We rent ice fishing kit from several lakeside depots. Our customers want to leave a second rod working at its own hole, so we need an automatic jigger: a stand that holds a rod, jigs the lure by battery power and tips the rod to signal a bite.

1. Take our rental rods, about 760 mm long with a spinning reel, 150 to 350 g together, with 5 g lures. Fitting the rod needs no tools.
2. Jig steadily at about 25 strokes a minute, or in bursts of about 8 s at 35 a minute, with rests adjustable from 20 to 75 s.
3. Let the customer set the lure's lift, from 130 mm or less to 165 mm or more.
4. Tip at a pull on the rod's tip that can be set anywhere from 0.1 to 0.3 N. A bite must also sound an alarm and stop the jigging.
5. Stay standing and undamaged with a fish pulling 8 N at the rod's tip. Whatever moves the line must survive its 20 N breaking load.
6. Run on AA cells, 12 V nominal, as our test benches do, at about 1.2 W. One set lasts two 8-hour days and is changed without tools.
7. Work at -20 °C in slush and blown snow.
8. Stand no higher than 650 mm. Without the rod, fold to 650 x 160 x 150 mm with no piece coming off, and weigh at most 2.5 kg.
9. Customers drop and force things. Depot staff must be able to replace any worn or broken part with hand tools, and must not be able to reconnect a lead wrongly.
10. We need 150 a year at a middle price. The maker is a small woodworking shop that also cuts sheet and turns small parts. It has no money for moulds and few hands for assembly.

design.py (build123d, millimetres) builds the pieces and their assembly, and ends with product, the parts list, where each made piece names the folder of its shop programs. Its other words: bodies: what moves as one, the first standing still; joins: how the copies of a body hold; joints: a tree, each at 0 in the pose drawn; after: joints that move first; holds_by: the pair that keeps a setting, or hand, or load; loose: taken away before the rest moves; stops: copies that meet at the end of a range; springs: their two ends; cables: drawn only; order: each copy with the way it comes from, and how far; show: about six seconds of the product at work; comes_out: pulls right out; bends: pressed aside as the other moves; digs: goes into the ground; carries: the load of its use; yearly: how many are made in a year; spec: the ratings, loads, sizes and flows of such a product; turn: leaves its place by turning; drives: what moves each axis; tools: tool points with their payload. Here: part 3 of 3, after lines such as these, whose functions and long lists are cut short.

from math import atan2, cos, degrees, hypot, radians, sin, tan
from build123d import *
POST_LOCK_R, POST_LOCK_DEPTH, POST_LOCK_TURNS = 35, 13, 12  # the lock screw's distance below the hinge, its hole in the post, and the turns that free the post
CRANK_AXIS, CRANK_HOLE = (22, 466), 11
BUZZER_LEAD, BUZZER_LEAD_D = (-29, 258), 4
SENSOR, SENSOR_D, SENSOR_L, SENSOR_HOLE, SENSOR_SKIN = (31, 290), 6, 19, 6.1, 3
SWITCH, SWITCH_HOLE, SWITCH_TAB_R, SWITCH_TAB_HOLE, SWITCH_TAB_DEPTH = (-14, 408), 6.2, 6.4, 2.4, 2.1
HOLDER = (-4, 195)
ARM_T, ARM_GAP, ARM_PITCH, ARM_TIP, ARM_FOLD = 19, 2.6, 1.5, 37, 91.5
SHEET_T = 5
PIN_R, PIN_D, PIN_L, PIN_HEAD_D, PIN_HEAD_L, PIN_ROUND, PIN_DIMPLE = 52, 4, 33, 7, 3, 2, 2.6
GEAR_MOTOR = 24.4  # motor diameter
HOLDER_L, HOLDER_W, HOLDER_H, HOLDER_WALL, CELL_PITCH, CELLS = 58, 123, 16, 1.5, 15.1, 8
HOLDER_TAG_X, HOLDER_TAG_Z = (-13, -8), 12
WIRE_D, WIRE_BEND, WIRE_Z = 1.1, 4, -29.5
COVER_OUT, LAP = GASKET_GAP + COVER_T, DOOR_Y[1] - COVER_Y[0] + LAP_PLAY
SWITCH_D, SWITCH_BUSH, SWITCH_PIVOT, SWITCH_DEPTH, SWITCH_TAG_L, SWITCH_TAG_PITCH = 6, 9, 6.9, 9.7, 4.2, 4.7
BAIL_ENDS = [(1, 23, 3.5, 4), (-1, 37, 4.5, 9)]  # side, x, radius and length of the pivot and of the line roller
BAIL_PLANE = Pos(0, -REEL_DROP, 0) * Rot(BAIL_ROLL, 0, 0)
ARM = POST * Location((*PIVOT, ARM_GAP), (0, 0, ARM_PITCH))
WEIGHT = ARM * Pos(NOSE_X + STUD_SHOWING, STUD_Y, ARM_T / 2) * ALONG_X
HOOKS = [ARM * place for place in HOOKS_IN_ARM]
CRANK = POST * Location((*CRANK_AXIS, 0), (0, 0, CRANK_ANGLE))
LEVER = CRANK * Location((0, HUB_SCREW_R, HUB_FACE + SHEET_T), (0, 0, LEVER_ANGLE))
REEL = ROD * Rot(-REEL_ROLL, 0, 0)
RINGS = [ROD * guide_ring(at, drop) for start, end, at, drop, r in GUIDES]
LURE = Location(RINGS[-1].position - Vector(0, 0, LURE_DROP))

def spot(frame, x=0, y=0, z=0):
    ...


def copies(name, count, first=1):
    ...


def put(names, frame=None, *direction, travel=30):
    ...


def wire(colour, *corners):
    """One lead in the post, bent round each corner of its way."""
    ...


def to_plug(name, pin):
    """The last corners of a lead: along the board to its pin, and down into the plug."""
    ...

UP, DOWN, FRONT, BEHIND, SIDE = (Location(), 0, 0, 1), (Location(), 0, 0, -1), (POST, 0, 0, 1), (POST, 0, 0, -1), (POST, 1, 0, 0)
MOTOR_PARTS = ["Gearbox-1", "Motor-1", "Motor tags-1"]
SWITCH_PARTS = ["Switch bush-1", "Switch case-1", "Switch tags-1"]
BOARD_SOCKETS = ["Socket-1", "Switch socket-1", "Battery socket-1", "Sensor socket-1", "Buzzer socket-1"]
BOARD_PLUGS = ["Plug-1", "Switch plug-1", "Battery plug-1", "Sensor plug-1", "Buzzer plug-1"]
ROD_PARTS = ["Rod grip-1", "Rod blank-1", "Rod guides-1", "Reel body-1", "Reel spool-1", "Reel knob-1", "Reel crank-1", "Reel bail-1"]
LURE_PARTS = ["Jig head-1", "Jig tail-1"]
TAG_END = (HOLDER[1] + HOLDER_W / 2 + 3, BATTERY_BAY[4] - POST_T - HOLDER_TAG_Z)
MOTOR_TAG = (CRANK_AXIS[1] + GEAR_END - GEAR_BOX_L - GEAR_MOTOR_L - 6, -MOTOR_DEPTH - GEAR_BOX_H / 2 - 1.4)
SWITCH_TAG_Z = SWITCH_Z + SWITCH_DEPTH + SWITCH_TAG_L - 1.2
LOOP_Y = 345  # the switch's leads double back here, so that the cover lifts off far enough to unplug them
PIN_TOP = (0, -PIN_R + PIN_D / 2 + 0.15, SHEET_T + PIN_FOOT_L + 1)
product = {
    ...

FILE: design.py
    # Supply: 8 x AA, 12 V, 0.6 A at most -> plug J1 -> 1.1 A resettable fuse, for shorts only -> diode -> plug J2 -> centre-off switch, which is the stop.
    # Continuous rail: switch up -> 8 V regulator, 1.5 A -> diode -> plug J3 -> motor, 7.5 V, 25 rpm.
    # Timed rail: switch down -> CMOS timer and 4 A transistor -> diode -> plug J3 -> motor, 11 V, 35 rpm, 8.5 s on, 19 to 88 s off.
    # Motor return: plug J3 -> 4 A cut-off transistor with a 0.5 A limit -> shunt.
    # Alarm rail, 11 V, 12 mA, from either position -> latch, plug J4 -> reed sensor, and plug J5 -> buzzer. A bite, or a jam of up to 0.6 s, trips the latch:
    # the motor stops and the buzzer sounds until the switch is put to off. No brake, encoder or fan.
    # Plugs: J1 JST EH, 2 pins; J2 PH, 3 pins; J3 PH, 2 pins; J4 ZH, 2 pins; J5 ZH, 3 pins, the middle one unused.
    # Leads to cells, switch and motor are 0.2 mm2 (2 A), those of sensor and buzzer 0.13 mm2 (1 A). All stay in the post.
    "cables": [
        *[wire(colour, (HOLDER[0] - tag, *TAG_END), (HOLDER[0] - tag, TAG_END[0] + 4.5, TAG_END[1]), (x, TAG_END[0] + 14.5, WIRE_Z), (x, 320, WIRE_Z), *to_plug("battery", pin))
          for colour, tag, x, pin in (("red", HOLDER_TAG_X[0], 7.4, 1), ("black", HOLDER_TAG_X[1], 5.8, 2))],
        *[wire(colour, (BUZZER_LEAD[0], y, 0), (BUZZER_LEAD[0], y, -19), (-12, y, -21), (x - 8, y, WIRE_Z), (x, y, WIRE_Z), (x, 319, WIRE_Z), *to_plug("buzzer", pin))
          for colour, y, x, pin in (("orange", BUZZER_LEAD[1] - 0.7, 3.6, 1), ("black", BUZZER_LEAD[1] + 0.7, 2.2, 3))],
        *[wire("white", (SENSOR[0], y, -SENSOR_SKIN - SENSOR_L), (SENSOR[0], y, WIRE_Z), (x, y, WIRE_Z), (x, 320, WIRE_Z), *to_plug("sensor", pin))
          for y, x, pin in ((SENSOR[1] + 0.8, 10.6, 1), (SENSOR[1] - 0.8, 9, 2))],
        *[wire(colour, (CRANK_AXIS[0] + side * 0.33 * GEAR_MOTOR, *MOTOR_TAG), (CRANK_AXIS[0] + side * 0.33 * GEAR_MOTOR, MOTOR_TAG[0], WIRE_Z), (x, y, WIRE_Z), *to_plug("motor", pin))
          for colour, side, x, y, pin in (("red", 1, 14, 396, 1), ("black", -1, 8, 392, 2))],
        *[wire(colour, (SWITCH[0] + 1, SWITCH[1] + k * SWITCH_TAG_PITCH, SWITCH_TAG_Z), (x, SWITCH[1] + k * SWITCH_TAG_PITCH, SWITCH_TAG_Z),
               (x, LOOP_Y, WIRE_Z + 2 * WIRE_BEND + 0.2), (x, LOOP_Y, WIRE_Z), (x, y, WIRE_Z), (to_plug("switch", k + 2)[0][0], y, WIRE_Z), *to_plug("switch", k + 2)[1:])
          for colour, k, x, y in (("blue", -1, -1, 391), ("red", 0, 1, 393), ("yellow", 1, 3, 395))],
        # The fishing line: from the reel over the pin, through the guides, to the lure. The angler turns the reel's rotor to lead it further out.
        {"d": 0.3, "finish": "#8a8f80 plastic", "through": [["rod", spot(REEL * BAIL_PLANE, BAIL_ENDS[1][1], 4.5, -32)], ["stroke lever", spot(LEVER, *PIN_TOP)]]},
        {"d": 0.3, "finish": "#8a8f80 plastic", "through": [["stroke lever", spot(LEVER, *PIN_TOP)], ["rod", spot(RINGS[0])]]},
        {"d": 0.3, "finish": "#8a8f80 plastic", "through": [["rod", spot(ring)] for ring in RINGS]},
        {"d": 0.3, "finish": "#8a8f80 plastic", "through": [["rod", spot(RINGS[-1])], ["lure", spot(LURE)]]},
    ],
    "order": [
        put("Base-1"),
        {"group": "legs", "steps": [put("Cleat-1"), put(copies("Leg", 2), *DOWN), put(copies("Leg wave washer", 2), *DOWN), put(copies("Leg screw", 2), *DOWN),
                                    put(copies("Leg washer", 2), *UP), put(copies("Leg nut", 2), *UP)]},
        put("@legs", *DOWN), put("Rear foot-1", *DOWN), put(copies("Strip screw", 4), *DOWN),
        put("Upright-1", *BEHIND), put(copies("Upright screw", 3), *BEHIND, travel=50), put("Bolt insert-2", *BEHIND),
        {"group": "post", "steps": [
            put("Post-1"), put("Hinge bolt-1", *FRONT, travel=75), put("Door insert-1", *BEHIND), put("Reed sensor-1", *BEHIND, travel=35),
            {"group": "block", "steps": [put("Magnet block-1"), put("Hold magnet-1", *FRONT)]},
            put("@block", *SIDE), put(copies("Block screw", 2), *SIDE, travel=35), put(["Bumper-1", "Bumper washer-1"], *SIDE), put("Pan screw-1", *SIDE),
            put("Buzzer-1", *FRONT), put(copies("Buzzer screw", 2), *FRONT),
            {"group": "drive", "steps": [put([*MOTOR_PARTS, "Motor shaft-1"]), put("Motor plate-1", *FRONT), put(copies("Motor screw", 4), *FRONT)]},
            put("@drive", *BEHIND, travel=45), put(copies("Pan screw", 2, 2), *BEHIND),
            {"group": "board", "steps": [put("Timer board-1"), put(BOARD_SOCKETS, *BEHIND)]},
            put(copies("Board spacer", 4), *BEHIND), put("@board", *BEHIND), put(copies("Board screw", 4), *BEHIND),
            put(["Cell holder-1", "Cell contacts-1"], *BEHIND), put(copies("Holder screw", 2), *BEHIND), put(BOARD_PLUGS, *BEHIND),
            {"group": "crank", "steps": [
                put("Hub-1"), put("Felt washer-1", *BEHIND), put("Crank plate-1", *FRONT), put(copies("Crank screw", 2), *FRONT),
                {"group": "lever", "steps": [put("Stroke lever-1"), put(copies("Index pin", 2), *BEHIND), put("Line pin-1", *FRONT), put("Crank screw-3", *BEHIND)]},
                put("@lever", *FRONT), put("Lever wave washer-1", *FRONT), put("Lever screw-1", *FRONT)]},
            put("@crank", *FRONT), put("Set screw-1", CRANK, 1, 0, 0),
            {"group": "arm", "steps": [
                put("Arm-1"), put("Pivot bush-1", *BEHIND), put("Alarm magnet-1", *BEHIND), put("Stud nut-1", *BEHIND),
                put("Pivot bush-2", *FRONT), put("Bolt ring-1", *FRONT), put("Bolt insert-1", *FRONT),
                {"group": "balancer", "steps": [put("Balance weight-1"), put("Balance stud-1", WEIGHT, 0, 0, -1)]},
                put("@balancer", WEIGHT, 0, 0, 1, travel=80)]},
            put("Pivot bush-3", *FRONT), put("Stop spring-1", *FRONT), put("Stop pin-1", *FRONT, travel=45),
            put("Pivot washer-1", *FRONT), put("@arm", *FRONT), put("Pivot tube-1", *FRONT), put("Pivot washer-2", *FRONT), put("Pivot bolt-1", *FRONT, travel=60),
            put("Pivot washer-3", *BEHIND), put("Pivot nut-1", *BEHIND),
            {"group": "bolt", "steps": [put("Sensitivity bolt-1"), put("Stop nut-1", *BEHIND, travel=35)]}, put("@bolt", *FRONT, travel=35),
            {"group": "cover", "steps": [put("Rear cover-1"), put("Tab washer-1", *FRONT), put([*SWITCH_PARTS, "Switch lever-1"], *FRONT), put("Switch nut-1", *BEHIND),
                                         put("Switch boot-1", *BEHIND)]},
            put("Gasket-1", *BEHIND), put("@cover", *BEHIND), put(copies("Pan screw", 6, 4), *BEHIND), put("Hole plug-1", *BEHIND),
            put("Knob washer-1", *BEHIND), put("Thumb screw-2", *BEHIND), put(copies("Cell", CELLS), *BEHIND),
            {"group": "door", "steps": [put("Battery door-1"), put("Cell pad-1", *FRONT)]},
            {"put": ["@door"], "path": [[0, 0, -LAP], [0, 30, 0]]}, put("Thumb screw-1", *BEHIND)]},
        put("@post", *FRONT, travel=70), put("Hinge washer-1", *BEHIND), put("Wing nut-1", *BEHIND), put("Lock screw-1", *BEHIND, travel=40),
        # The hooks are screwed in at the works, and the angler turns them aside to lay the rod in
        put(ROD_PARTS, ARM, 0, 0.8, 0.6, travel=120), *[put(name, place, 0, 0, 1, travel=25) for name, place in zip(copies("Square hook", 2), HOOKS)],
        put(LURE_PARTS, *FRONT),
    ],
    "show": [
        {"move": {"wing nut": 360, "lock screw": POST_LOCK_TURNS * 360}, "seconds": 0.2},
        {"move": {"post fold": 15, "near leg": -15, "far leg": -15}, "seconds": 0.6},
        {"move": {"post fold": 0, "near leg": 0, "far leg": 0}, "seconds": 0.7},
        {"move": {"wing nut": 0, "lock screw": 0, "mode": -12.5}, "seconds": 0.3},
        *[{"move": {"crank": 180 * k, "line": -115 * (k % 2)}, "seconds": 0.85, "steady": True} for k in range(1, 5)],
        {"move": {"arm tip": ARM_TIP}, "seconds": 0.8},
    ],
    "digs": LURE_PARTS,  # it goes down the hole in the ice
    "carries": [{"on": ["Arm-1"], "newtons": 3.5}],
    "spec": {
        "grams": 1840,
        "volts": 12, "watts": 1.2,
        "loads": [{"on": "Line pin-1", "newtons": 20, "way": [0, 0, -1], "at": spot(LEVER, *PIN_TOP[:2], SHEET_T + PIN_L - PIN_HEAD_L)},  # the line's breaking load
                  {"on": "Arm-1", "newtons": 18, "way": [0, 0, -1], "at": spot(HOOKS[1])}],  # a fish pulling 8 N at the rod's tip
    },
}
